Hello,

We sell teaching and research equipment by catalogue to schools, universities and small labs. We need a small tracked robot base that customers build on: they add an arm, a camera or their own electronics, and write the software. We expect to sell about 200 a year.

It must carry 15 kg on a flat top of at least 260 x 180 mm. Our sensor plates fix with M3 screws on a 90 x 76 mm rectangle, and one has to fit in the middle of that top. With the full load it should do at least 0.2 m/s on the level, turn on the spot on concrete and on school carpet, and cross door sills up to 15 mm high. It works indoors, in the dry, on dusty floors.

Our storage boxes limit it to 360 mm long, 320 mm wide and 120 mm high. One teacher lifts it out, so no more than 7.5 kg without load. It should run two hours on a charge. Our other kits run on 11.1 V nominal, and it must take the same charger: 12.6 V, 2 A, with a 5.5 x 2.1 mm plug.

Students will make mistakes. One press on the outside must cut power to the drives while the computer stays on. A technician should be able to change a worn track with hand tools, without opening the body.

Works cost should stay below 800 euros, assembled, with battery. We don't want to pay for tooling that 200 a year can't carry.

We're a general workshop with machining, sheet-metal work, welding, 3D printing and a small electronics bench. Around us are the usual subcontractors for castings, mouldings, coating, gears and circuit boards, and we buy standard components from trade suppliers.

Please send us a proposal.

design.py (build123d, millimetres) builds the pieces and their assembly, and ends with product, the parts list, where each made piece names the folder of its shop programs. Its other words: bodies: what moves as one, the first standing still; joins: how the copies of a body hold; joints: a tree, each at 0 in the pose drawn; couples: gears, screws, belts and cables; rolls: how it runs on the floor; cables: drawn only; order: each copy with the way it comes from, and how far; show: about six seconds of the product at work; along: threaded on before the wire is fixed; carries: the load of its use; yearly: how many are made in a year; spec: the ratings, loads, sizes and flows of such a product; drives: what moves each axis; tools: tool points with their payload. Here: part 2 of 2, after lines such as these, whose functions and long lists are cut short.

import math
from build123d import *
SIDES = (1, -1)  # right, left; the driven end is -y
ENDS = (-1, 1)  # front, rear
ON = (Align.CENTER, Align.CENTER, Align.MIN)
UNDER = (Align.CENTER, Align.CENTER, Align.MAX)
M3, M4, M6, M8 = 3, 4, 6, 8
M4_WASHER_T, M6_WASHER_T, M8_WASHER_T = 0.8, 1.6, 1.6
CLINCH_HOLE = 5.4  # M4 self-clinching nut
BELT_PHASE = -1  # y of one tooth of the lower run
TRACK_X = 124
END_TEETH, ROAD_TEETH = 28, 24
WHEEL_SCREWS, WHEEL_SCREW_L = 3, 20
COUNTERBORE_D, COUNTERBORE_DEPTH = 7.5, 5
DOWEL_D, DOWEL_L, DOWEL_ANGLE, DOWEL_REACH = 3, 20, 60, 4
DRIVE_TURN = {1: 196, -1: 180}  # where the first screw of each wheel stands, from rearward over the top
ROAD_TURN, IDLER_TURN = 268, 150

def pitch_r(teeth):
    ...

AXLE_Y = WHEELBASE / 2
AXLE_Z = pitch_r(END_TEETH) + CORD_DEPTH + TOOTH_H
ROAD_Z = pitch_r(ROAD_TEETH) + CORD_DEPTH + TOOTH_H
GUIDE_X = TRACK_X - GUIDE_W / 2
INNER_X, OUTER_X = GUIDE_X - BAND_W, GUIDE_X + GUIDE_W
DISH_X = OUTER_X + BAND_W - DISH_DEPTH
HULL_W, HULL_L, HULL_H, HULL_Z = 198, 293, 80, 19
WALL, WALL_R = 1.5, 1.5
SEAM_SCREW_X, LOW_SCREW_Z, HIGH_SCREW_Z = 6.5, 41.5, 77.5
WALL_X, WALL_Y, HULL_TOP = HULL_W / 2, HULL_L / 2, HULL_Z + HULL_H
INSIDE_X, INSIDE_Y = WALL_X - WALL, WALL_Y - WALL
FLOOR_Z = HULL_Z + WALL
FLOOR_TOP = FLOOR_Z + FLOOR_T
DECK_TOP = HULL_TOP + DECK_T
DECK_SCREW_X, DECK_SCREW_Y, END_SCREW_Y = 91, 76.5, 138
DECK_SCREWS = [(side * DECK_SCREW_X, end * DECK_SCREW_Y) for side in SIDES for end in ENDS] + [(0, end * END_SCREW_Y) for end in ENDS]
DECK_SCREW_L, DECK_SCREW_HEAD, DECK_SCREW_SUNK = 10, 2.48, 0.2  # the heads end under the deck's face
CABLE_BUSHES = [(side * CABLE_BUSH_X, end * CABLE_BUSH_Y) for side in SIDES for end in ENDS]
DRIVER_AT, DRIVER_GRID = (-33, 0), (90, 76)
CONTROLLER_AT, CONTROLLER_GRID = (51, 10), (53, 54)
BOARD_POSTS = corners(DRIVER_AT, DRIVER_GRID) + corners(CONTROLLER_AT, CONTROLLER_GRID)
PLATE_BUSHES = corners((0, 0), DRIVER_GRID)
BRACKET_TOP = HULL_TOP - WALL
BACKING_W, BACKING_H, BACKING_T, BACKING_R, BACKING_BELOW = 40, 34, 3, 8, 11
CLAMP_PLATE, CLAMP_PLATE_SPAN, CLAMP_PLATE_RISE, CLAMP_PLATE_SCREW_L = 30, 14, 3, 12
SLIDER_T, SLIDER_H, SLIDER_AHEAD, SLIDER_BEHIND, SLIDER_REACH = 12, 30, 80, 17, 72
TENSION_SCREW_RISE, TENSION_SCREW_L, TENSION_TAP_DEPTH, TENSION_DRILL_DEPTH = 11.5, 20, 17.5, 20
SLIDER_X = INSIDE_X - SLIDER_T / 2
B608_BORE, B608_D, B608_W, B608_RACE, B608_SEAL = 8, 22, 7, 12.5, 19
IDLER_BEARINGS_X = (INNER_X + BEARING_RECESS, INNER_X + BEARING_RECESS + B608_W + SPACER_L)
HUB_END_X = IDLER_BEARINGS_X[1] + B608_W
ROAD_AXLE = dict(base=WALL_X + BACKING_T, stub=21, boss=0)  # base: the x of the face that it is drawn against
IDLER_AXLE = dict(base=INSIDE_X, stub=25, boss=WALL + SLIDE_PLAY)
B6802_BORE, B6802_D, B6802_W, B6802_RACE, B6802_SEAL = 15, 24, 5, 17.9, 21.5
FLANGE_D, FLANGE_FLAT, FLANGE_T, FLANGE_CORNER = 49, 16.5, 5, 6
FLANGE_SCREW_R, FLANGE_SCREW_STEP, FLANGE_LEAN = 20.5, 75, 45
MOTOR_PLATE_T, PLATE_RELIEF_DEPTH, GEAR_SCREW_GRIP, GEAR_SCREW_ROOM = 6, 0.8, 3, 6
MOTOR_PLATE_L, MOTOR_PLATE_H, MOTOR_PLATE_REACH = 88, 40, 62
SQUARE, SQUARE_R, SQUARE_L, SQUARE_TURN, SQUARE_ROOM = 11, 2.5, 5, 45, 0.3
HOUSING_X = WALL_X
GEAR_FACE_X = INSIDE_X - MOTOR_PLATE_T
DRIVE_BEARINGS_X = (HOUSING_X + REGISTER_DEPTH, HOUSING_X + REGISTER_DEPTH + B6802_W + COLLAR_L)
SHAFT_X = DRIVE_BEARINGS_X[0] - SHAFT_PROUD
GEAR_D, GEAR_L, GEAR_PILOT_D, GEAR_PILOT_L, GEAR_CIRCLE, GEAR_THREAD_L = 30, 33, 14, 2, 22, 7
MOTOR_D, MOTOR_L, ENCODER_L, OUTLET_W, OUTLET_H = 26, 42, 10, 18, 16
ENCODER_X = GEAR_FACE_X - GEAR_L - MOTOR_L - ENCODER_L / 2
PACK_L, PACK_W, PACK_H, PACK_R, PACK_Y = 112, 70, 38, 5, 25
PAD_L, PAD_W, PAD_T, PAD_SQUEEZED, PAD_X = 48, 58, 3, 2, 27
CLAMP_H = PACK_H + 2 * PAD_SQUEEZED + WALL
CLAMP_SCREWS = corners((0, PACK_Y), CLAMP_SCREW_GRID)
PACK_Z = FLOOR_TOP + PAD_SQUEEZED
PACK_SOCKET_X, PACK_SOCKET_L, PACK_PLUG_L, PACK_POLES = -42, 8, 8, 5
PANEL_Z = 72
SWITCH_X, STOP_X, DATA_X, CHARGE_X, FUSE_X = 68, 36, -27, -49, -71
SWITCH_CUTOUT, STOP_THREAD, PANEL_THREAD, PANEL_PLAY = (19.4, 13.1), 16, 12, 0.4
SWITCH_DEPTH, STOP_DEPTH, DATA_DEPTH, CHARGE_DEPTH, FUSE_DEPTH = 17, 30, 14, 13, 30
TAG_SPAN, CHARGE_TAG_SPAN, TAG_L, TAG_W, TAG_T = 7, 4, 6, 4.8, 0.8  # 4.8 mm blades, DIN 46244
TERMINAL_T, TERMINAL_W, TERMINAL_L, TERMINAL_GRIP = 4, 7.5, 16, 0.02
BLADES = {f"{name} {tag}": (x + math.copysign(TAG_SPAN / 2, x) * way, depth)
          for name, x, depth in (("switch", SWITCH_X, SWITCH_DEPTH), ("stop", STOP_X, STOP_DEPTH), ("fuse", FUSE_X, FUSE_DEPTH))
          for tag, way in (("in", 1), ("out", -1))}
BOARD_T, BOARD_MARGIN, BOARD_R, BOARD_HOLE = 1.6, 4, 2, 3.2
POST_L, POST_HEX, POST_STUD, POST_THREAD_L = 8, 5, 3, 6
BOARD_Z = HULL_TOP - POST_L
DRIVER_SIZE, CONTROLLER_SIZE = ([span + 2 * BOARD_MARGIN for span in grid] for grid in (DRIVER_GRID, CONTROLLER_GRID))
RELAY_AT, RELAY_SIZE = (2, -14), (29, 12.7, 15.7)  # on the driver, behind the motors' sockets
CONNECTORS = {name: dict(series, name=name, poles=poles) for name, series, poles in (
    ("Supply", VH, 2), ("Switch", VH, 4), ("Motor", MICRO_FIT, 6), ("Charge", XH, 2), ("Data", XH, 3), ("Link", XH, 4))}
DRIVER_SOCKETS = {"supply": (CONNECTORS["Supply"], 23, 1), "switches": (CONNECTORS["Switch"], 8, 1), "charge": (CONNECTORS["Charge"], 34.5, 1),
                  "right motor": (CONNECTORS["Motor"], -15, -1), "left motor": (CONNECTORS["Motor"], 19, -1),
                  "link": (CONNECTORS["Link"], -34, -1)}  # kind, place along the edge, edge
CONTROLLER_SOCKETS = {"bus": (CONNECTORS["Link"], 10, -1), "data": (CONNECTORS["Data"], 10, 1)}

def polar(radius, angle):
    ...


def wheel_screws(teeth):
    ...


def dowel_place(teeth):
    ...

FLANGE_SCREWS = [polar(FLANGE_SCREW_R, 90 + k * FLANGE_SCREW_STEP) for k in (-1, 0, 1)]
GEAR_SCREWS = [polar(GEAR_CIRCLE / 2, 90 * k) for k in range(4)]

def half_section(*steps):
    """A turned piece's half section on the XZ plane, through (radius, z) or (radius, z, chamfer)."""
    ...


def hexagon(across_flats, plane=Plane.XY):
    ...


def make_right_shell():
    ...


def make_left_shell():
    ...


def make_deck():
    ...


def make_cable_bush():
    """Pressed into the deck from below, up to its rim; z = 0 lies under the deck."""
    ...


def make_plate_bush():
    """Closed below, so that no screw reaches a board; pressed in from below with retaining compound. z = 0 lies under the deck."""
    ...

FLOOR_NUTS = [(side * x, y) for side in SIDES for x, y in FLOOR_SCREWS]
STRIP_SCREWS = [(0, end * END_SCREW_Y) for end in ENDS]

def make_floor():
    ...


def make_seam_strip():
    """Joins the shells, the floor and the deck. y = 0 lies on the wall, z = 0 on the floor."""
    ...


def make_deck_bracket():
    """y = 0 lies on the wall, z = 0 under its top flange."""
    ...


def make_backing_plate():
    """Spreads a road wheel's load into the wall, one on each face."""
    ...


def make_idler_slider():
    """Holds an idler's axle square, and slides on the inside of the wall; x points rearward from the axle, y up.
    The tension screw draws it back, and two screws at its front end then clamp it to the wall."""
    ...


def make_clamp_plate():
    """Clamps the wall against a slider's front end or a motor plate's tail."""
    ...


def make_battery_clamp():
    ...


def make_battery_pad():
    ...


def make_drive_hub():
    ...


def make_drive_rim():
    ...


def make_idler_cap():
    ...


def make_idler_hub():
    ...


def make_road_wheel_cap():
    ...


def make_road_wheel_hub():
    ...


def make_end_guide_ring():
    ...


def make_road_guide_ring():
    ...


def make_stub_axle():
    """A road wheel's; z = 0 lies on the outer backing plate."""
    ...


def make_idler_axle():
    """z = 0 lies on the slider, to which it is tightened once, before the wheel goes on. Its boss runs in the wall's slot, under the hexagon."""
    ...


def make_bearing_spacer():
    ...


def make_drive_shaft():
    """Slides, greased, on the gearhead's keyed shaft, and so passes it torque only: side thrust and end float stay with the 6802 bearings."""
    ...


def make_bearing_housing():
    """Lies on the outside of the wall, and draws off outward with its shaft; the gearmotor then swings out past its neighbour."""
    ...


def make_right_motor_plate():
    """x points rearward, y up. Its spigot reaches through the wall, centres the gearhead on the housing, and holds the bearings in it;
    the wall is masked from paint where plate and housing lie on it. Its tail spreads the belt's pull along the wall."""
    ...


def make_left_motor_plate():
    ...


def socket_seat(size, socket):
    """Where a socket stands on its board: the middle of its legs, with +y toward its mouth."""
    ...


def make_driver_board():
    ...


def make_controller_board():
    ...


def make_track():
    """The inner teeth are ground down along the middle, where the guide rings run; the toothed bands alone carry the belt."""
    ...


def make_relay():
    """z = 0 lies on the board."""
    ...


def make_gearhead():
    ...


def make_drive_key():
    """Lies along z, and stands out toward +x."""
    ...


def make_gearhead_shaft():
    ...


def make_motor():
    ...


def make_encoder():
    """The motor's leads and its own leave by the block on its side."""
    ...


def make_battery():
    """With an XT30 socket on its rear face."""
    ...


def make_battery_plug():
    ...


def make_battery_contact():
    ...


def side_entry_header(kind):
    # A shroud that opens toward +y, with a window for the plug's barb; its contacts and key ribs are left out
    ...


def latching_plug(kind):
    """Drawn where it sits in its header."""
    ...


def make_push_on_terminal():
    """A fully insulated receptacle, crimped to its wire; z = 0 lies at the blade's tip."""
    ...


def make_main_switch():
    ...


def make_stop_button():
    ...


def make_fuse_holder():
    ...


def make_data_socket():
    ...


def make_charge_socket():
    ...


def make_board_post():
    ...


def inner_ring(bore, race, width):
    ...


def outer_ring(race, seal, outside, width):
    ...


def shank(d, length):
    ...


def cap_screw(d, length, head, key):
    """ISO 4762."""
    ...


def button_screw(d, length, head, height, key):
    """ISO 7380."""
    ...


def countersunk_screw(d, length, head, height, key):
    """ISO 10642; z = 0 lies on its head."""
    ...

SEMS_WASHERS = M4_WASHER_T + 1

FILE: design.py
def sems_screw(length):
    """M4 pan head with a cross recess, on its captive spring washer and plain washer."""
    top = SEMS_WASHERS + 2.6
    with BuildPart() as screw:
        revolve(half_section(*shank(M4, length - SEMS_WASHERS), (4.5, 0), (4.5, M4_WASHER_T), (3.4, M4_WASHER_T), (3.4, SEMS_WASHERS, 0.2),
                             (3, SEMS_WASHERS), (3.5, SEMS_WASHERS + 0.2), (3.5, top), (0, top)), Axis.Z)
        fillet(screw.edges().sort_by(Axis.Z)[-1], 1.6)
        with BuildSketch(Plane.XY.offset(top)):
            Rectangle(4, 0.9)
            Rectangle(0.9, 4)
        extrude(amount=-1.8, mode=Mode.SUBTRACT)
    return screw.part


def make_dowel():
    with BuildPart() as pin:
        Cylinder(DOWEL_D / 2, DOWEL_L, align=ON)
        chamfer(pin.edges().filter_by(GeomType.CIRCLE), 0.3)
    return pin.part


def washer(bore, outside, thickness):
    with BuildPart() as ring:
        Cylinder(outside / 2, thickness, align=ON)
        Hole(bore / 2)
    return ring.part


def nut(d, across_flats, height, collar=0.0):
    with BuildPart() as body:
        extrude(hexagon(across_flats), amount=height)
        revolve(half_section((0, 0), (0.58 * across_flats, 0, 0.08 * across_flats), (0.58 * across_flats, height, 0.08 * across_flats), (0, height)),
                Axis.Z, mode=Mode.INTERSECT)
        if collar:
            with Locations((0, 0, height)):
                Cone(0.47 * across_flats, 0.4 * across_flats, collar, align=ON)
        Hole(d / 2)
    return body.part


def make_clinch_nut():
    with BuildPart() as body:
        Cylinder(7.9 / 2, 2, align=ON)
        Cylinder(CLINCH_HOLE / 2, 0.9, align=UNDER)
        Hole(M4 / 2)
    return body.part


# ---------------------------------------------------------------- places

X, Y, Z = Vector(1, 0, 0), Vector(0, 1, 0), Vector(0, 0, 1)


def facing(point, way, x_dir=None):
    return Plane(point, x_dir=x_dir, z_dir=way).location


def on_axle(side, y, z, angle=0):
    """A frame on a wheel's axis, in the robot's middle plane: z outboard, x at the angle from rearward over the top."""
    return facing((0, y, z), side * X, (0, *polar(1, angle)))


def out(x, across=(0, 0)):
    return Pos(*across, x)


def in_mesh(teeth, slack, near):
    """The wheel angle, nearest to the one given, that has a groove so far rearward of the wheel's lowest point."""
    groove, step = math.degrees(slack / pitch_r(teeth)) - 90, 360 / teeth
    return groove + step * round((near - groove) / step)


DRIVE_ANGLE = {side: in_mesh(END_TEETH, BELT_PHASE + AXLE_Y, DRIVE_TURN[side]) for side in SIDES}
SHAFT_ANGLE = {side: (DRIVE_ANGLE[side] + SQUARE_TURN) % 90 for side in SIDES}
DRIVE_WHEELS = [on_axle(side, -AXLE_Y, AXLE_Z, DRIVE_ANGLE[side]) for side in SIDES]
IDLERS = [on_axle(side, AXLE_Y, AXLE_Z, in_mesh(END_TEETH, BELT_PHASE - AXLE_Y, IDLER_TURN)) for side in SIDES]
ROAD_WHEELS = [on_axle(side, 0, ROAD_Z, in_mesh(ROAD_TEETH, BELT_PHASE, ROAD_TURN)) for side in SIDES]
WHEELS = [(wheel, END_TEETH) for wheel in DRIVE_WHEELS + IDLERS] + [(wheel, ROAD_TEETH) for wheel in ROAD_WHEELS]
SHAFTS = [on_axle(side, -AXLE_Y, AXLE_Z, SHAFT_ANGLE[side]) for side in SIDES]
HOUSINGS = [on_axle(side, -AXLE_Y, AXLE_Z, FLANGE_LEAN - 90 * side) for side in SIDES]
MOTORS = [on_axle(side, -AXLE_Y, AXLE_Z, 90) for side in SIDES]
MOTOR_PLATES = [on_axle(side, -AXLE_Y, AXLE_Z) for side in SIDES]
AXLES = [on_axle(side, y, z) for y, z in ((AXLE_Y, AXLE_Z), (0, ROAD_Z)) for side in SIDES]
BACKINGS = [on_axle(side, 0, ROAD_Z, 90) for side in SIDES]
AXLE_WASHERS_X = [INSIDE_X - plate for plate in (SLIDER_T, BACKING_T) for _ in SIDES]
CLAMP_PLATES = [on_axle(side, y, AXLE_Z + CLAMP_PLATE_RISE) for y in (AXLE_Y - SLIDER_REACH, MOTOR_PLATE_REACH - AXLE_Y) for side in SIDES]
TENSIONERS = [facing((side * SLIDER_X, WALL_Y, AXLE_Z + TENSION_SCREW_RISE), Y) for side in SIDES]
INBOARD = Rot(180, 0, 0)
DRIVER, CONTROLLER = (facing((*at, BOARD_Z), -Z, -X) for at in (DRIVER_AT, CONTROLLER_AT))
SOCKETS = {name: (socket[0], place * socket_seat(size, socket))
           for place, size, sockets in ((DRIVER, DRIVER_SIZE, DRIVER_SOCKETS), (CONTROLLER, CONTROLLER_SIZE, CONTROLLER_SOCKETS))
           for name, socket in sockets.items()}
SEATS = {name: [place for kind, place in SOCKETS.values() if kind["name"] == name] for name in CONNECTORS}
PACK_PLUG_AT = Vector(PACK_SOCKET_X, PACK_Y + PACK_W / 2 + PACK_SOCKET_L, PACK_Z + PACK_H / 2)


def on_panel(x):
    return facing((x, WALL_Y, PANEL_Z), Y, X)


def behind_panel(x):
    return facing((x, INSIDE_Y, PANEL_Z), -Y, X)


if __name__ == "__main__":
    seam_strip, deck_bracket, backing_plate = make_seam_strip(), make_deck_bracket(), make_backing_plate()
    slider, clamp_plate, idler_axle = make_idler_slider(), make_clamp_plate(), make_idler_axle()
    drive_hub, drive_rim, idler_cap, idler_hub = make_drive_hub(), make_drive_rim(), make_idler_cap(), make_idler_hub()
    road_cap, road_hub, end_guide, road_guide = make_road_wheel_cap(), make_road_wheel_hub(), make_end_guide_ring(), make_road_guide_ring()
    stub_axle, spacer, drive_shaft, housing = make_stub_axle(), make_bearing_spacer(), make_drive_shaft(), make_bearing_housing()
    gearhead, gearhead_shaft, drive_key, motor, encoder = make_gearhead(), make_gearhead_shaft(), make_drive_key(), make_motor(), make_encoder()
    track, pad, post, dowel = make_track(), make_battery_pad(), make_board_post(), make_dowel()
    cable_bush, plate_bush = make_cable_bush(), make_plate_bush()
    headers, plugs = ({name: build(kind) for name, kind in CONNECTORS.items()} for build in (side_entry_header, latching_plug))
    contact, terminal = make_battery_contact(), make_push_on_terminal()
    inner_608, outer_608 = inner_ring(B608_BORE, B608_RACE, B608_W), outer_ring(B608_RACE, B608_SEAL, B608_D, B608_W)
    inner_6802, outer_6802 = inner_ring(B6802_BORE, B6802_RACE, B6802_W), outer_ring(B6802_RACE, B6802_SEAL, B6802_D, B6802_W)
    wheel_screw, tension_screw, clamp_screw = (cap_screw(M4, length, 7, 3) for length in (WHEEL_SCREW_L, TENSION_SCREW_L, CLAMP_PLATE_SCREW_L))
    deck_screw = countersunk_screw(M4, DECK_SCREW_L, 8, DECK_SCREW_HEAD, 2.5)
    gear_screw, board_screw, wall_screw = cap_screw(M3, 8, 5.5, 2.5), button_screw(M3, 6, 5.7, 1.65, 2), sems_screw(8)
    floor_screw, housing_screw, hub_screw = button_screw(M4, 6, 7.6, 2.2, 2.5), button_screw(M4, 12, 7.6, 2.2, 2.5), button_screw(M6, 12, 10.5, 3.3, 4)
    m4_washer, m6_washer, m8_washer = washer(4.3, 9, M4_WASHER_T), washer(6.4, 12, M6_WASHER_T), washer(8.4, 16, M8_WASHER_T)
    jam_nut, lock_nut, panel_nut, clinch_nut = nut(M8, 13, 4), nut(M8, 13, 6.8, 2.4), nut(PANEL_THREAD, 14, 3), make_clinch_nut()

    assembly = Compound(children=[
        Pos(0, 0, FLOOR_Z) * make_floor(),  # Floor-1
        Pos(0, 0, HULL_Z) * make_right_shell(),  # Right shell-1
        Pos(0, 0, HULL_Z) * make_left_shell(),  # Left shell-1
        Pos(0, 0, HULL_TOP) * make_deck(),  # Deck-1
        *[facing((0, end * INSIDE_Y, FLOOR_TOP), Z, -end * X) * seam_strip for end in ENDS],  # Seam strip
        *[facing((side * INSIDE_X, end * DECK_SCREW_Y, BRACKET_TOP), Z, side * Y) * deck_bracket for side in SIDES for end in ENDS],  # Deck bracket
        *[facing((side * SEAM_SCREW_X, end * WALL_Y, z), end * Y) * wall_screw for side in SIDES for end in ENDS for z in (LOW_SCREW_Z, HIGH_SCREW_Z)],  # Seam screw
        *[facing((side * WALL_X, end * DECK_SCREW_Y, HIGH_SCREW_Z), side * X) * wall_screw for side in SIDES for end in ENDS],  # Side screw
        *[Pos(x, y, FLOOR_TOP) * clinch_nut for x, y in FLOOR_NUTS],  # Clinch nut
        *[facing((x, y, FLOOR_Z), -Z) * clinch_nut for x, y in CLAMP_SCREWS],  # Clinch nut
        *[facing((x, y, HULL_Z), -Z) * floor_screw for x, y in FLOOR_NUTS],  # Floor screw
        *[facing((x, y, FLOOR_Z), -Z) * floor_screw for x, y in STRIP_SCREWS],  # Floor screw
        *[Pos(x, y, FLOOR_TOP + WALL) * floor_screw for x, y in CLAMP_SCREWS],  # Floor screw
        *[Pos(x, y, DECK_TOP - DECK_SCREW_SUNK) * deck_screw for x, y in DECK_SCREWS],  # Deck screw
        *[Pos(x, y, HULL_TOP) * cable_bush for x, y in CABLE_BUSHES],  # Cable bush
        *[Pos(x, y, HULL_TOP) * plate_bush for x, y in PLATE_BUSHES],  # Plate bush
        *[on_axle(1, 0, AXLE_Z) * out(side * TRACK_X) * track for side in SIDES],  # Track
        *[wheel * out(OUTER_X) * drive_hub for wheel in DRIVE_WHEELS],  # Drive hub
        *[wheel * out(INNER_X) * drive_rim for wheel in DRIVE_WHEELS],  # Drive rim
        *[wheel * out(OUTER_X) * idler_cap for wheel in IDLERS],  # Idler cap
        *[wheel * out(INNER_X) * idler_hub for wheel in IDLERS],  # Idler hub
        *[wheel * out(OUTER_X) * road_cap for wheel in ROAD_WHEELS],  # Road wheel cap
        *[wheel * out(INNER_X) * road_hub for wheel in ROAD_WHEELS],  # Road wheel hub
        *[wheel * out(GUIDE_X) * end_guide for wheel in DRIVE_WHEELS + IDLERS],  # End guide ring
        *[wheel * out(GUIDE_X) * road_guide for wheel in ROAD_WHEELS],  # Road guide ring
        *[wheel * out(DISH_X - COUNTERBORE_DEPTH, at) * wheel_screw for wheel, teeth in WHEELS for at in wheel_screws(teeth)],  # Wheel screw
        *[wheel * out(OUTER_X + DOWEL_REACH - DOWEL_L, dowel_place(teeth)) * dowel for wheel, teeth in WHEELS],  # Dowel
        *[wheel * out(DISH_X) * m6_washer for wheel in DRIVE_WHEELS],  # Hub washer
        *[wheel * out(DISH_X + M6_WASHER_T) * hub_screw for wheel in DRIVE_WHEELS],  # Hub screw
        *[axle * out(IDLER_AXLE["base"]) * idler_axle for axle in AXLES[:2]],  # Idler axle
        *[axle * out(ROAD_AXLE["base"]) * stub_axle for axle in AXLES[2:]],  # Stub axle
        *[axle * out(x) * inner_608 for axle in AXLES for x in IDLER_BEARINGS_X],  # Wheel bearing inner
        *[axle * out(x) * outer_608 for axle in AXLES for x in IDLER_BEARINGS_X],  # Wheel bearing outer
        *[axle * out(IDLER_BEARINGS_X[0] + B608_W) * spacer for axle in AXLES],  # Bearing spacer
        *[axle * out(HUB_END_X) * jam_nut for axle in AXLES],  # Jam nut
        *[AXLES[0] * out(side * SLIDER_X) * slider for side in SIDES],  # Idler slider
        *[place * out(WALL_X) * clamp_plate for place in CLAMP_PLATES],  # Clamp plate
        *[place * out(WALL_X + BACKING_T, (0, end * CLAMP_PLATE_SPAN / 2)) * clamp_screw for place in CLAMP_PLATES for end in ENDS],  # Clamp screw
        *[place * out(WALL_X) * backing_plate for place in BACKINGS],  # Backing plate
        *[place * out(INSIDE_X) * INBOARD * backing_plate for place in BACKINGS],  # Backing plate
        *[axle * out(x) * INBOARD * m8_washer for axle, x in zip(AXLES, AXLE_WASHERS_X)],  # Axle washer
        *[axle * out(x - M8_WASHER_T) * INBOARD * lock_nut for axle, x in zip(AXLES, AXLE_WASHERS_X)],  # Axle nut
        *[place * m4_washer for place in TENSIONERS],  # Tension washer
        *[place * out(M4_WASHER_T) * tension_screw for place in TENSIONERS],  # Tension screw
        *[shaft * out(SHAFT_X) * drive_shaft for shaft in SHAFTS],  # Drive shaft
        *[shaft * out(x) * inner_6802 for shaft in SHAFTS for x in DRIVE_BEARINGS_X],  # Drive bearing inner
        *[shaft * out(x) * outer_6802 for shaft in SHAFTS for x in DRIVE_BEARINGS_X],  # Drive bearing outer
        *[shaft * out(GEAR_FACE_X) * drive_key for shaft in SHAFTS],  # Drive key
        *[place * out(HOUSING_X) * housing for place in HOUSINGS],  # Bearing housing
        MOTOR_PLATES[0] * out(GEAR_FACE_X) * make_right_motor_plate(),  # Right motor plate-1
        MOTOR_PLATES[1] * out(GEAR_FACE_X) * make_left_motor_plate(),  # Left motor plate-1
        *[place * out(HOUSING_X + FLANGE_T, at) * housing_screw for place in HOUSINGS for at in FLANGE_SCREWS],  # Housing screw
        *[place * out(GEAR_FACE_X + GEAR_SCREW_GRIP, at) * gear_screw for place in MOTOR_PLATES for at in GEAR_SCREWS],  # Gearhead screw
        *[place * out(GEAR_FACE_X) * gearhead for place in MOTORS],  # Gearhead
        *[shaft * out(GEAR_FACE_X) * gearhead_shaft for shaft in SHAFTS],  # Gearhead shaft
        *[place * out(GEAR_FACE_X - GEAR_L) * motor for place in MOTORS],  # Motor
        *[place * out(GEAR_FACE_X - GEAR_L - MOTOR_L) * encoder for place in MOTORS],  # Encoder
        Pos(0, PACK_Y, PACK_Z) * make_battery(),  # Battery-1
        facing(PACK_PLUG_AT, Y, X) * make_battery_plug(),  # Battery plug-1
        *[facing(PACK_PLUG_AT + side * PACK_POLES / 2 * X, Y, X) * contact for side in SIDES],  # Battery contact
        Pos(0, PACK_Y, FLOOR_TOP) * make_battery_clamp(),  # Battery clamp-1
        *[Pos(side * PAD_X, PACK_Y, FLOOR_TOP) * pad for side in SIDES],  # Battery pad
        Pos(0, PACK_Y, FLOOR_TOP + CLAMP_H - WALL - PAD_T) * pad,  # Battery pad-3
        on_panel(SWITCH_X) * make_main_switch(),  # Main switch-1
        on_panel(STOP_X) * make_stop_button(),  # Stop button-1
        behind_panel(STOP_X) * nut(STOP_THREAD, 19, 3),  # Stop button nut-1
        on_panel(FUSE_X) * make_fuse_holder(),  # Fuse holder-1
        on_panel(DATA_X) * make_data_socket(),  # Data socket-1
        *[behind_panel(x) * panel_nut for x in (FUSE_X, DATA_X)],  # Panel nut
        on_panel(CHARGE_X) * make_charge_socket(),  # Charge socket-1
        behind_panel(CHARGE_X) * jam_nut,  # Charge socket nut-1
        *[on_panel(x) * out(-depth) * terminal for x, depth in BLADES.values()],  # Push-on terminal
        DRIVER * make_driver_board(),  # Driver board-1
        DRIVER * Pos(*RELAY_AT, BOARD_T) * make_relay(),  # Relay-1
        CONTROLLER * make_controller_board(),  # Controller board-1
        *[Pos(x, y, HULL_TOP) * post for x, y in BOARD_POSTS],  # Board post
        *[facing((x, y, BOARD_Z - BOARD_T), -Z) * board_screw for x, y in BOARD_POSTS],  # Board screw
        *[place * headers["Supply"] for place in SEATS["Supply"]],  # Supply header
        *[place * plugs["Supply"] for place in SEATS["Supply"]],  # Supply plug
        *[place * headers["Switch"] for place in SEATS["Switch"]],  # Switch header
        *[place * plugs["Switch"] for place in SEATS["Switch"]],  # Switch plug
        *[place * headers["Motor"] for place in SEATS["Motor"]],  # Motor header
        *[place * plugs["Motor"] for place in SEATS["Motor"]],  # Motor plug
        *[place * headers["Charge"] for place in SEATS["Charge"]],  # Charge header
        *[place * plugs["Charge"] for place in SEATS["Charge"]],  # Charge plug
        *[place * headers["Data"] for place in SEATS["Data"]],  # Data header
        *[place * plugs["Data"] for place in SEATS["Data"]],  # Data plug
        *[place * headers["Link"] for place in SEATS["Link"]],  # Link header
        *[place * plugs["Link"] for place in SEATS["Link"]],  # Link plug
    ])


# ---------------------------------------------------------------- product


def copies(name, *numbers):
    return [f"{name}-{n}" for n in numbers]


def share(name, index, each):
    """The copies that belong to the wheel or side of that index, if each has so many."""
    return copies(name, *range(index * each + 1, (index + 1) * each + 1))


def made(folder, material, finish, **more):
    return {"folder": folder, "material": material, "finish": finish, **more}


def thread(male, d, pitch, start, end, at=(0, 0)):
    return {"male": male, "d": d, "pitch": pitch, "from": [*at, start], "to": [*at, end]}


def put(names, way=None, travel=30):
    step = {"put": [names] if isinstance(names, str) else names}
    return step if way is None else {**step, "from": list(way), "travel": travel}


def group(name, *steps):
    return {"group": name, "steps": list(steps)}


def bearing(name, number):
    return [f"{name} bearing inner-{number}", f"{name} bearing outer-{number}"]


HANDS = ("right", "left")
MOTOR_PEAK_AMPS, PEAK_TORQUE, PACK_VOLTS = 3.6, 3.3, 11.1  # the winding has 1 ohm and gives 14 mN m an ampere
GEARMOTOR = "coreless DC servo gearmotor 12 V 2.3 A 8100 rpm, 26 mm, with 90:1 planetary gearhead, keyed shaft and two-channel encoder"
ANODISED, ZINC, YELLOW = "#a4a6a9 anodised aluminium", "zinc steel", "#f6c400 paint"
BAR, SHEET, STEEL, STAINLESS = "aluminium 6061-T6", "aluminium 5052-H32", "steel DC01", "stainless steel 303"
HULL_STEEL = "mild steel S235"


def free_wheel(kind, k):
    """Names of an idler's or road wheel's hub, guide ring and cap, with the indexes of its axle and of its screws."""
    n = k + 1
    if kind == "idler":
        return f"Idler hub-{n}", f"End guide ring-{n + 2}", f"Idler cap-{n}", k, k + 2
    return f"Road wheel hub-{n}", f"Road guide ring-{n}", f"Road wheel cap-{n}", k + 2, k + 4


def side_bodies(k):
    n = k + 1
    bodies = {f"{HANDS[k]} drive": [f"Drive hub-{n}", f"Drive rim-{n}", f"End guide ring-{n}", f"Dowel-{n}", f"Drive shaft-{n}", f"Gearhead shaft-{n}",
                                    f"Drive key-{n}", f"Hub screw-{n}", f"Hub washer-{n}", *share("Wheel screw", k, 3), *share("Drive bearing inner", k, 2)]}
    for kind in ("idler", "road wheel"):
        hub, ring, cap, axle, wheel = free_wheel(kind, k)
        bodies[f"{HANDS[k]} {kind}"] = [hub, ring, cap, f"Dowel-{wheel + 1}", *share("Wheel screw", wheel, 3), *share("Wheel bearing outer", axle, 2)]
    return bodies


def side_joins(k):
    n = k + 1
    joins = [[f"Dowel-{n}", f"Drive rim-{n}", "press"], *[[ring, f"Drive shaft-{n}", "press"] for ring in share("Drive bearing inner", k, 2)]]
    for kind in ("idler", "road wheel"):
        hub, _, _, axle, wheel = free_wheel(kind, k)
        joins += [[part, hub, "press"] for part in (f"Dowel-{wheel + 1}", *share("Wheel bearing outer", axle, 2))]
    return joins


def side_steps(k):
    """One half of the hull, built with its drive, its axles and its wheels."""
    n, hand, outward = k + 1, HANDS[k], SIDES[k] * X
    steps = [
        group(f"{hand} spindle", put(f"Drive shaft-{n}"), put(bearing("Drive", 2 * k + 1), -outward), put(bearing("Drive", 2 * k + 2), outward)),
        group(f"{hand} gearmotor", put([f"Gearhead-{n}", f"Gearhead shaft-{n}", f"Motor-{n}", f"Encoder-{n}"]),
              put(f"Drive key-{n}", (0, *polar(1, SHAFT_ANGLE[SIDES[k]])), 10), put(f"{hand.capitalize()} motor plate-1", outward),
              put(share("Gearhead screw", k, 4), outward)),
        group(f"{hand} drive head", put(f"Bearing housing-{n}"), put(f"@{hand} spindle", -outward, 45)),
        group(f"{hand} drive wheel", put(f"Drive rim-{n}"), put(f"Dowel-{n}", outward), put(f"End guide ring-{n}", outward), put(f"Drive hub-{n}", outward),
              put(share("Wheel screw", k, 3), outward)),
    ]
    fitting = [put(f"{hand.capitalize()} shell-1"), put(f"@{hand} gearmotor", -outward, 40), put(f"@{hand} drive head", outward),
               put(share("Housing screw", k, 3), outward), put(f"Clamp plate-{n + 2}", outward), put(share("Clamp screw", k + 2, 2), outward),
               put(share("Deck bracket", k, 2), -outward), put(share("Side screw", k, 2), outward)]
    wheels = [put(f"@{hand} drive wheel", outward, 40), put(f"Hub washer-{n}", outward), put(f"Hub screw-{n}", outward)]
    steps.append(group(f"{hand} road axle", put(f"Stub axle-{n}"), put(f"Backing plate-{n}", -outward)))
    for kind, spindle, plate in (("idler", f"Idler axle-{n}", f"Idler slider-{n}"), ("road wheel", f"@{hand} road axle", f"Backing plate-{n + 2}")):
        hub, ring, cap, axle, wheel = free_wheel(kind, k)
        steps.append(group(f"{hand} {kind} hub", put(hub), put(bearing("Wheel", 2 * axle + 2), outward), put(f"Bearing spacer-{axle + 1}", -outward),
                           put(bearing("Wheel", 2 * axle + 1), -outward), put(f"Dowel-{wheel + 1}", outward)))
        fitting += [put(spindle, outward), put(plate, -outward), put(f"Axle washer-{axle + 1}", -outward), put(f"Axle nut-{axle + 1}", -outward)]
        wheels += [put(f"@{hand} {kind} hub", outward, 40), put(f"Jam nut-{axle + 1}", outward), put(ring, outward), put(cap, outward),
                   put(share("Wheel screw", wheel, 3), outward)]
    panel = ([put(["Main switch-1", "Stop button-1"], Y, 35), put("Stop button nut-1", -Y, 35)],
             [put(["Fuse holder-1", "Data socket-1", "Charge socket-1"], Y, 35), put([*copies("Panel nut", 1, 2), "Charge socket nut-1"], -Y, 35)])[k]
    # One 3 mm key does the rest from outside: the clamp screws are run in lightly, the greased tension screw is turned until
    # 10 N press the upper run down 5 mm (60 N a run), and the clamp screws are tightened. The tension screw is not tightened further.
    belt = [{"put": [f"Track-{n}"], "in_place": "wound"}, put(f"Clamp plate-{n}", outward, 45), put(share("Clamp screw", k, 2), outward, 45),
            put(f"Tension washer-{n}", Y), put(f"Tension screw-{n}", Y)]
    return [*steps, group(f"{hand} side", *fitting, *panel, *wheels, *belt)]


def socket_copy(name, part):
    kind = SOCKETS[name][0]
    return f"{kind['name']} {part}-{[key for key in SOCKETS if SOCKETS[key][0] is kind].index(name) + 1}"


def plug_way(name):
    return Plane(SOCKETS[name][1]).y_dir


def at_plug(name, pole=None):
    """Where a wire leaves that pole of a plug, and its way; a cable of several cores leaves the middle."""
    kind, place = SOCKETS[name]
    across = kind["first"] * ((kind["poles"] + 1) / 2 - pole) * kind["pitch"] if pole else 0
    return (place * Pos(across, kind["reach"], kind["height"])).position, plug_way(name)


def at_panel(x, depth):
    return Vector(x, WALL_Y - depth, PANEL_Z), -Y


def at_terminal(name):
    x, depth = BLADES[name]
    return at_panel(x, depth - TAG_L + TERMINAL_L)


def at_battery(pole):
    return PACK_PLUG_AT + Vector(pole * PACK_POLES / 2, PACK_PLUG_L, 0), Y


def at_motor(side, along, across=0):
    return Vector(side * ENCODER_X + across, along - AXLE_Y, AXLE_Z + OUTLET_H), Z


def cable(d, colour, start, *rest):
    """From one terminal, through points with their ways, into another terminal."""
    *between, (end, way) = rest
    return {"d": d, "finish": f"{colour} plastic", "through": [["hull", list(Vector(p)), list(Vector(w))] for p, w in (start, *between, (end, -way))]}


POWER_WIRE, MOTOR_WIRE, CHARGE_WIRE, SIGNAL_CABLE = 2.4, 1.8, 1.4, 3  # 1.25 mm2, 0.75 mm2, 0.33 mm2, cores of 0.14 mm2
LEAD_R = 12


def motor_lead(d, colour, start, plug, drop):
    """Rises from the motor and hangs in a loop, so that the deck can be lifted."""
    a, b = start[0], plug[0]
    x = lambda share: a.X + share * (b.X - a.X)
    crest, fall, rise = a.Z + 34, a.Y + 28, b.Y - 16
    return cable(d, colour, start, ((a.X, a.Y, crest - 14), Z), ((x(0.1), a.Y + 14, crest), Y), ((x(0.2), fall, crest - 14), -Z), ((x(0.5), fall, drop + 16), -Z),
                 ((x(0.7), (fall + rise) / 2, drop), Y), ((x(0.9), rise, drop + 16), Z), ((b.X, rise, b.Z - 16), Z), plug)


def deck_lead(d, colour, plug, terminal, fall, rise, drop):
    """Leaves a plug under the deck, falls at one y, runs across at the height drop, and rises at another y to the rear wall."""
    a, b = plug[0], terminal[0]
    down, up = Vector(a.X, fall, drop), Vector(b.X, rise, drop)
    way = (up - down).normalized()
    return cable(d, colour, plug, ((a.X, fall - LEAD_R, a.Z), Y), ((a.X, fall, a.Z - LEAD_R), -Z), (down + LEAD_R * Z, -Z), (down + LEAD_R * way, way),
                 (up - LEAD_R * way, way), (up + LEAD_R * Z, Z), ((b.X, rise, b.Z - LEAD_R), Z), ((b.X, rise + LEAD_R, b.Z), Y), terminal)


def wiring():
    tip, sleeve = (at_panel(CHARGE_X + side * CHARGE_TAG_SPAN / 2, CHARGE_DEPTH) for side in ENDS)
    leads = [
        cable(POWER_WIRE, "red", at_battery(-1), ((-56, 86, 43.5), -X), ((-64, 86, 45), (-1, 0, 0.4)), ((-74.5, 88, 58), Z), ((-74.5, 101, PANEL_Z), Y),
              at_terminal("fuse in")),
        deck_lead(POWER_WIRE, "red", at_plug("supply", 2), at_terminal("fuse out"), 66, 93, 27),
        cable(POWER_WIRE, "black", at_battery(1), ((-39.5, 88, 43.5), Y), ((-52, 100, 38), (-1, 0, -0.4)), ((-66, 100, 33), -X), ((-79, 86, 33), -Y),
              ((-79, 74, 45), Z), ((-68, 70, 58), (1, -0.3, 0.4)), ((-58, 64, 73), Z), at_plug("supply", 1)),
        *[deck_lead(POWER_WIRE, colour, at_plug("switches", pole), at_terminal(blade), fall, rise, drop) for colour, pole, blade, fall, rise, drop in (
            ("red", 1, "switch in", 104, 105, 28), ("red", 2, "switch out", 100, 100, 32), ("yellow", 3, "stop in", 94, 93, 36),
            ("yellow", 4, "stop out", 89, 88, 40))],
        deck_lead(CHARGE_WIRE, "red", at_plug("charge", 1), tip, 82, 120, 39),
        deck_lead(CHARGE_WIRE, "black", at_plug("charge", 2), sleeve, 79, 118, 39),
        deck_lead(SIGNAL_CABLE, "grey", at_plug("data"), at_panel(DATA_X, DATA_DEPTH), 74, 74, 31),
        cable(SIGNAL_CABLE, "grey", at_plug("link"), ((21, -66, 84), X), ((41, -44, 86), Y), at_plug("bus")),
    ]
    for hand, side in zip(HANDS, SIDES):
        leads += [motor_lead(MOTOR_WIRE, colour, at_motor(side, 0, across), at_plug(f"{hand} motor", pole), 28) for colour, pole, across in (("red", 1, -3), ("black", 2, -0.6))]
        leads.append(motor_lead(SIGNAL_CABLE, "grey", at_motor(side, 0, 2.5), at_plug(f"{hand} motor", 4.5), 28))
    return leads


product = {
    "name": "Tracked robot chassis platform",
    "yearly": 200,
    "pieces": {
        "Floor": made("floor", SHEET, "aluminium"),
        "Right shell": made("right_shell", HULL_STEEL, YELLOW),
        "Left shell": made("left_shell", HULL_STEEL, YELLOW),
        "Deck": made("deck", SHEET, ANODISED),
        "Cable bush": made("cable_bush", "PA6", "black plastic"),
        "Plate bush": made("plate_bush", STAINLESS, "stainless steel"),
        "Seam strip": made("seam_strip", STEEL, ZINC),
        "Deck bracket": made("deck_bracket", STEEL, ZINC),
        "Backing plate": made("backing_plate", STEEL, ZINC),
        "Idler slider": made("idler_slider", BAR, "aluminium"),
        "Clamp plate": made("clamp_plate", STEEL, ZINC),
        "Battery clamp": made("battery_clamp", STEEL, ZINC),
        "Battery pad": made("battery_pad", "foam", "dark grey foam"),
        "Drive hub": made("drive_hub", BAR, ANODISED),
        "Drive rim": made("drive_rim", BAR, ANODISED),
        "Idler cap": made("idler_cap", BAR, ANODISED),
        "Idler hub": made("idler_hub", BAR, ANODISED),
        "Road wheel cap": made("road_wheel_cap", BAR, ANODISED),
        "Road wheel hub": made("road_wheel_hub", BAR, ANODISED),
        "End guide ring": made("end_guide_ring", BAR, ANODISED),
        "Road guide ring": made("road_guide_ring", BAR, ANODISED),
        "Stub axle": made("stub_axle", STAINLESS, "stainless steel"),
        "Idler axle": made("idler_axle", STAINLESS, "stainless steel"),
        "Bearing spacer": made("bearing_spacer", STAINLESS, "stainless steel"),
        "Drive shaft": made("drive_shaft", STAINLESS, "stainless steel"),
        "Bearing housing": made("bearing_housing", BAR, "aluminium"),
        "Right motor plate": made("right_motor_plate", BAR, "aluminium"),
        "Left motor plate": made("left_motor_plate", BAR, "aluminium"),
        "Driver board": made("driver_board", "FR4", "green"),
        "Controller board": made("controller_board", "FR4", "green"),
        "Track": {"bought": "double-sided timing belt HTD 712-D8M-35 with a ground guide groove", "material": "rubber CR", "finish": "black rubber", "grams": 170},
        "Relay": {"bought": "board relay, 5 V coil, two changeover contacts 8 A, 29 x 12.7 x 15.7", "material": "PA6", "finish": "black plastic", "grams": 12},
        "Gearhead": {"bought": GEARMOTOR, "material": "steel", "finish": "stainless steel", "grams": 125,
                     "threads": [thread(False, M3, 0.5, 0, -GEAR_THREAD_L, at) for at in GEAR_SCREWS]},
        "Gearhead shaft": {"bought": GEARMOTOR, "material": "steel", "finish": "stainless steel", "grams": 8},
        "Drive key": {"bought": "parallel key DIN 6885 A 2x2x14", "material": "steel C45", "finish": "steel", "grams": 0.4},
        "Motor": {"bought": GEARMOTOR, "material": "steel", "finish": "blackened steel", "grams": 114},
        "Encoder": {"bought": GEARMOTOR, "material": "PBT-GF30", "finish": "dark grey plastic", "grams": 12},
        "Battery": {"bought": "lithium-ion battery pack 3S4P 11.1 V 10 Ah, 15 A, with protection board, thermistor and XT30 socket",
                    "finish": "blue plastic", "grams": 580},
        "Battery plug": {"bought": "XT30 plug 15 A", "material": "PA6", "finish": "yellow plastic", "grams": 0.8},
        "Battery contact": {"bought": "XT30 plug 15 A", "material": "brass", "finish": "brass", "grams": 0.6},
        "Main switch": {"bought": "snap-in rocker switch 12 V 16 A, 4.8 mm blades", "material": "PA6", "finish": "black plastic", "grams": 5},
        "Stop button": {"bought": "latching emergency stop switch, 16 mm, normally closed, 12 V 10 A, 4.8 mm blades", "material": "PA6",
                        "finish": "red plastic", "grams": 16, "threads": [thread(True, STOP_THREAD, 1, 0, -10)]},
        "Stop button nut": {"bought": "panel nut M16x1", "material": "brass", "finish": "chrome", "grams": 3, "threads": [thread(False, STOP_THREAD, 1, 0, 3)]},
        "Fuse holder": {"bought": "panel fuse holder with 5 x 20 fuse T 10 A, 4.8 mm blades", "material": "PA6", "finish": "black plastic", "grams": 7,
                        "threads": [thread(True, PANEL_THREAD, 1, 0, -9)]},
        "Data socket": {"bought": "keyed panel socket GX12, 3 poles", "material": "zinc", "finish": "chrome", "grams": 7,
                        "threads": [thread(True, PANEL_THREAD, 1, 0, -8)]},
        "Panel nut": {"bought": "panel nut M12x1", "material": "brass", "finish": "chrome", "grams": 1.4, "threads": [thread(False, PANEL_THREAD, 1, 0, 3)]},
        "Charge socket": {"bought": "JACK 5.5x2.1"},
        "Charge socket nut": {"bought": "ISO4035 M8x1"},
        "Push-on terminal": {"bought": "insulated push-on terminal 4.8 x 0.8, 15 A", "material": "brass", "finish": "blue plastic", "grams": 0.8},
        **{f"{name} {part}": {"bought": f"{kind['series']} {sold_as}, {kind['poles']} poles, {kind['amps']} A", "material": "PA6",
                              "finish": "white plastic", "grams": round(0.1 * kind["pitch"] * kind["poles"], 1)}
           for name, kind in CONNECTORS.items() for part, sold_as in (("header", "side-entry socket"), ("plug", "plug"))},
        "Board post": {"bought": "hexagon spacer M3 x 8 + 3, male-female", "material": "brass", "finish": "chrome", "grams": 1.2,
                       "threads": [thread(True, M3, 0.5, 0, POST_STUD), thread(False, M3, 0.5, -POST_L, POST_THREAD_L - POST_L)]},

        **{name: {"bought": "pan head SEMS screw M4x8 with captive washers", "material": "stainless steel 304", "finish": "stainless steel", "grams": 1.9,
                  "threads": [thread(True, M4, 0.7, 0, SEMS_WASHERS - 8)]} for name in ("Seam screw", "Side screw")},
        **{name: {"bought": standard, "finish": "stainless steel"} for name, standard in {
            "Wheel bearing inner": "BEARING 608", "Wheel bearing outer": "BEARING 608", "Drive bearing inner": "BEARING 6802",
            "Drive bearing outer": "BEARING 6802", "Clinch nut": "CLINCH M4", "Floor screw": "ISO7380 M4x6",
            "Dowel": "ISO2338 3x20", "Hub washer": "ISO7089 M6", "Hub screw": "ISO7380 M6x12", "Jam nut": "ISO4035 M8",
            "Axle washer": "ISO7089 M8", "Axle nut": "ISO7040 M8", "Tension washer": "ISO7089 M4", "Tension screw": "ISO4762 M4x20",
            "Clamp screw": "ISO4762 M4x12", "Housing screw": "ISO7380 M4x12", "Gearhead screw": "ISO4762 M3x8", "Board screw": "ISO7380 M3x6"}.items()},
        "Wheel screw": {"bought": "ISO4762 M4x20", "finish": "blackened steel"},
        "Deck screw": {"bought": "hexagon socket countersunk screw M4x10", "material": "stainless steel 304", "finish": "stainless steel", "grams": 1.3,
                       "threads": [thread(True, M4, 0.7, -DECK_SCREW_HEAD, -DECK_SCREW_L)]},
    },
    "bodies": {"hull": ["Floor-1"], **side_bodies(0), **side_bodies(1)},
    # Wheel, hub, gearhead, housing, floor and board screws and the jam nuts go in with medium thread-locker; not listed as joins
    "joins": [
        *side_joins(0), *side_joins(1),
        *[[name, "Floor-1", "press"] for name in share("Clinch nut", 0, 12)],
        *[[name, "Deck-1", "press"] for bush in ("Cable bush", "Plate bush") for name in share(bush, 0, 4)],
        ["Relay-1", "Driver board-1", "solder"],
        ["Battery pad-1", "Floor-1", "glue"], ["Battery pad-2", "Floor-1", "glue"], ["Battery pad-3", "Battery clamp-1", "glue"],
        ["Main switch-1", "Right shell-1", "snap"],
        ["Battery plug-1", "Battery-1", "press"],  # held by its sprung contacts, and pulled out by hand
        *[[name, part, "press"] for k, part in enumerate(("Main switch-1", "Stop button-1", "Fuse holder-1")) for name in share("Push-on terminal", k, 2)],
        *[[socket_copy(name, "header"), "Driver board-1" if name in DRIVER_SOCKETS else "Controller board-1", "solder"] for name in SOCKETS],
        *[[socket_copy(name, "plug"), socket_copy(name, "header"), "snap"] for name in SOCKETS],
    ],
    # Each idler also slides with its slider to tension the belt, and is then clamped; that setting is drawn fixed
    "joints": [{"name": f"{hand} {wheel}", "type": "hinge", "on": "hull", "moves": f"{hand} {wheel}", "at": [side * TRACK_X, y, z], "axis": [1, 0, 0]}
               for hand, side in zip(HANDS, SIDES) for wheel, y, z in (("drive", -AXLE_Y, AXLE_Z), ("road wheel", 0, ROAD_Z), ("idler", AXLE_Y, AXLE_Z))],
    # Both toothed bands of a wheel mesh with the belt.
    "couples": [{"follows": f"{hand} {kind}", "drive": f"{hand} drive", "between": [free_wheel(kind, k)[band], f"{driver}-{k + 1}"], "belt": f"Track-{k + 1}"}
                for k, hand in enumerate(HANDS) for kind in ("idler", "road wheel") for band, driver in ((2, "Drive hub"), (0, "Drive rim"))],
    # 32 mN m x 90 x 75% rated; the peak is that of the bridges' 3.6 A limit; the speed is the free speed on 11.1 V, 0.31 m/s.
    # A turn on the spot with the payload takes 1.9 N m a side on concrete, and 2.6 on carpet.
    "drives": [{"joint": f"{hand} drive", "by": [f"Gearhead-{k + 1}", f"Gearhead shaft-{k + 1}"], "rated": 2.1, "peak": PEAK_TORQUE, "speed": 500}
               for k, hand in enumerate(HANDS)],
    "rolls": {"along": [0, -1, 0], "wheels": [[f"{hand} drive", f"End guide ring-{k + 1}"] for k, hand in enumerate(HANDS)]},
    "tools": [{"on": "Deck-1", "at": [0, 0, DECK_TOP], "payload_kg": 15}],
    "carries": [{"on": ["Deck-1"], "newtons": 150}],
    # Pack rail: 11.1 V, through the 10 A fuse to the driver's supply plug; 8 A at most.
    # Battery rail: the pack rail through the main switch, by the switch plug's red pair.
    # Motor rail: the battery rail through the stop button's closed contact, by its yellow pair; 7.2 A at most.
    # Charge lead: from the socket, for a 12.6 V 2 A lithium charger, through a 3 A fuse and a blocking diode on the driver to the pack rail; its pin is dead.
    # 5 V, 1 A: the driver's step-down converter; feeds the controller by the link cable, and the sensor header through a 0.5 A resettable fuse.
    # 3.3 V, 0.2 A: a regulator on each board; feeds the encoders too.
    # Each motor: its own H-bridge on the driver, by a red and black pair. Without the processor's help comparators chop it at 3.6 A,
    # and fall back to the rated 2.3 A after about 10 s of stall.
    # Each encoder: a timer input of the driver's processor, by a four-core cable that shares its motor's plug.
    # No holding brake: the bridges' low sides short the motors when the stop button is pressed, and while the processor is in reset.
    # At switch-off the 5 V fails, and the driver's relay shorts each motor by a resting contact. The processor opens both before it drives;
    # the coil takes 80 mA of the 5 V.
    # Link cable: 5 V and CAN from driver to controller. Data cable: RS-232 from the controller to the rear socket, with no supply.
    # The leads are made up on the bench. Those of the charge and data sockets are soldered on there, and take their plug housings once through the wall.
    "cables": wiring(),
    "order": [
        *side_steps(0), *side_steps(1),
        group("driver", put("Driver board-1"), put([socket_copy(name, "header") for name in DRIVER_SOCKETS], -Z), put("Relay-1", -Z)),
        group("controller", put("Controller board-1"), put([socket_copy(name, "header") for name in CONTROLLER_SOCKETS], -Z)),
        group("deck", put("Deck-1"), put([*share("Cable bush", 0, 4), *share("Plate bush", 0, 4)], -Z), put(share("Board post", 0, 8), -Z), put("@driver", -Z), put("@controller", -Z),
              put(share("Board screw", 0, 8), -Z), *[put(socket_copy(name, "plug"), plug_way(name), 15) for name in SOCKETS]),
        group("clamp", put("Battery clamp-1"), put("Battery pad-3", -Z, 50)),
        put("Floor-1"), put(share("Clinch nut", 0, 8), Z), put(share("Clinch nut", 2, 4), -Z), put(copies("Battery pad", 1, 2), Z),
        put(copies("Seam strip", 1, 2), Z), put(copies("Floor screw", 9, 10), -Z),
        put("@right side", X, 110), put("@left side", -X, 110),
        put(copies("Seam screw", 1, 2, 5, 6), -Y), put(copies("Seam screw", 3, 4, 7, 8), Y), put(share("Floor screw", 0, 8), -Z),
        put("Battery-1", Z, 90), put("@clamp", Z, 90), put(copies("Floor screw", 11, 12, 13, 14), Z, 90), put(["Battery plug-1", *copies("Battery contact", 1, 2)], Y, 15),
        put(share("Push-on terminal", 0, 6), -Y, 15), put("@deck", Z, 40), put(share("Deck screw", 0, 6), Z),
    ],
    "show": [{"move": {"roll": 450}, "seconds": 2.3}, {"move": {"roll": -100}, "seconds": 2.8}, {"move": {"roll": 0}, "seconds": 0.9}],
    "spec": {"size": [285, 323, 102], "grams": 5700, "volts": PACK_VOLTS, "run_hours": 2,
             "loads": [*[{"joint": f"{hand} drive", "newton_metres": PEAK_TORQUE} for hand in HANDS],
                       {"on": "Deck-1", "newtons": 300, "way": [0, 0, -1]},  # the payload in a 2 g knock
                       # Belt pull at peak torque, which the side wall carries to the drive wheel; sliders and motor plates are sized for
                       # the 900 N that it reaches for a moment over a sill. It is listed as a load from outside
                       {"on": "Idler hub-1", "newtons": 220, "way": [0, -1, 0]}]},
}
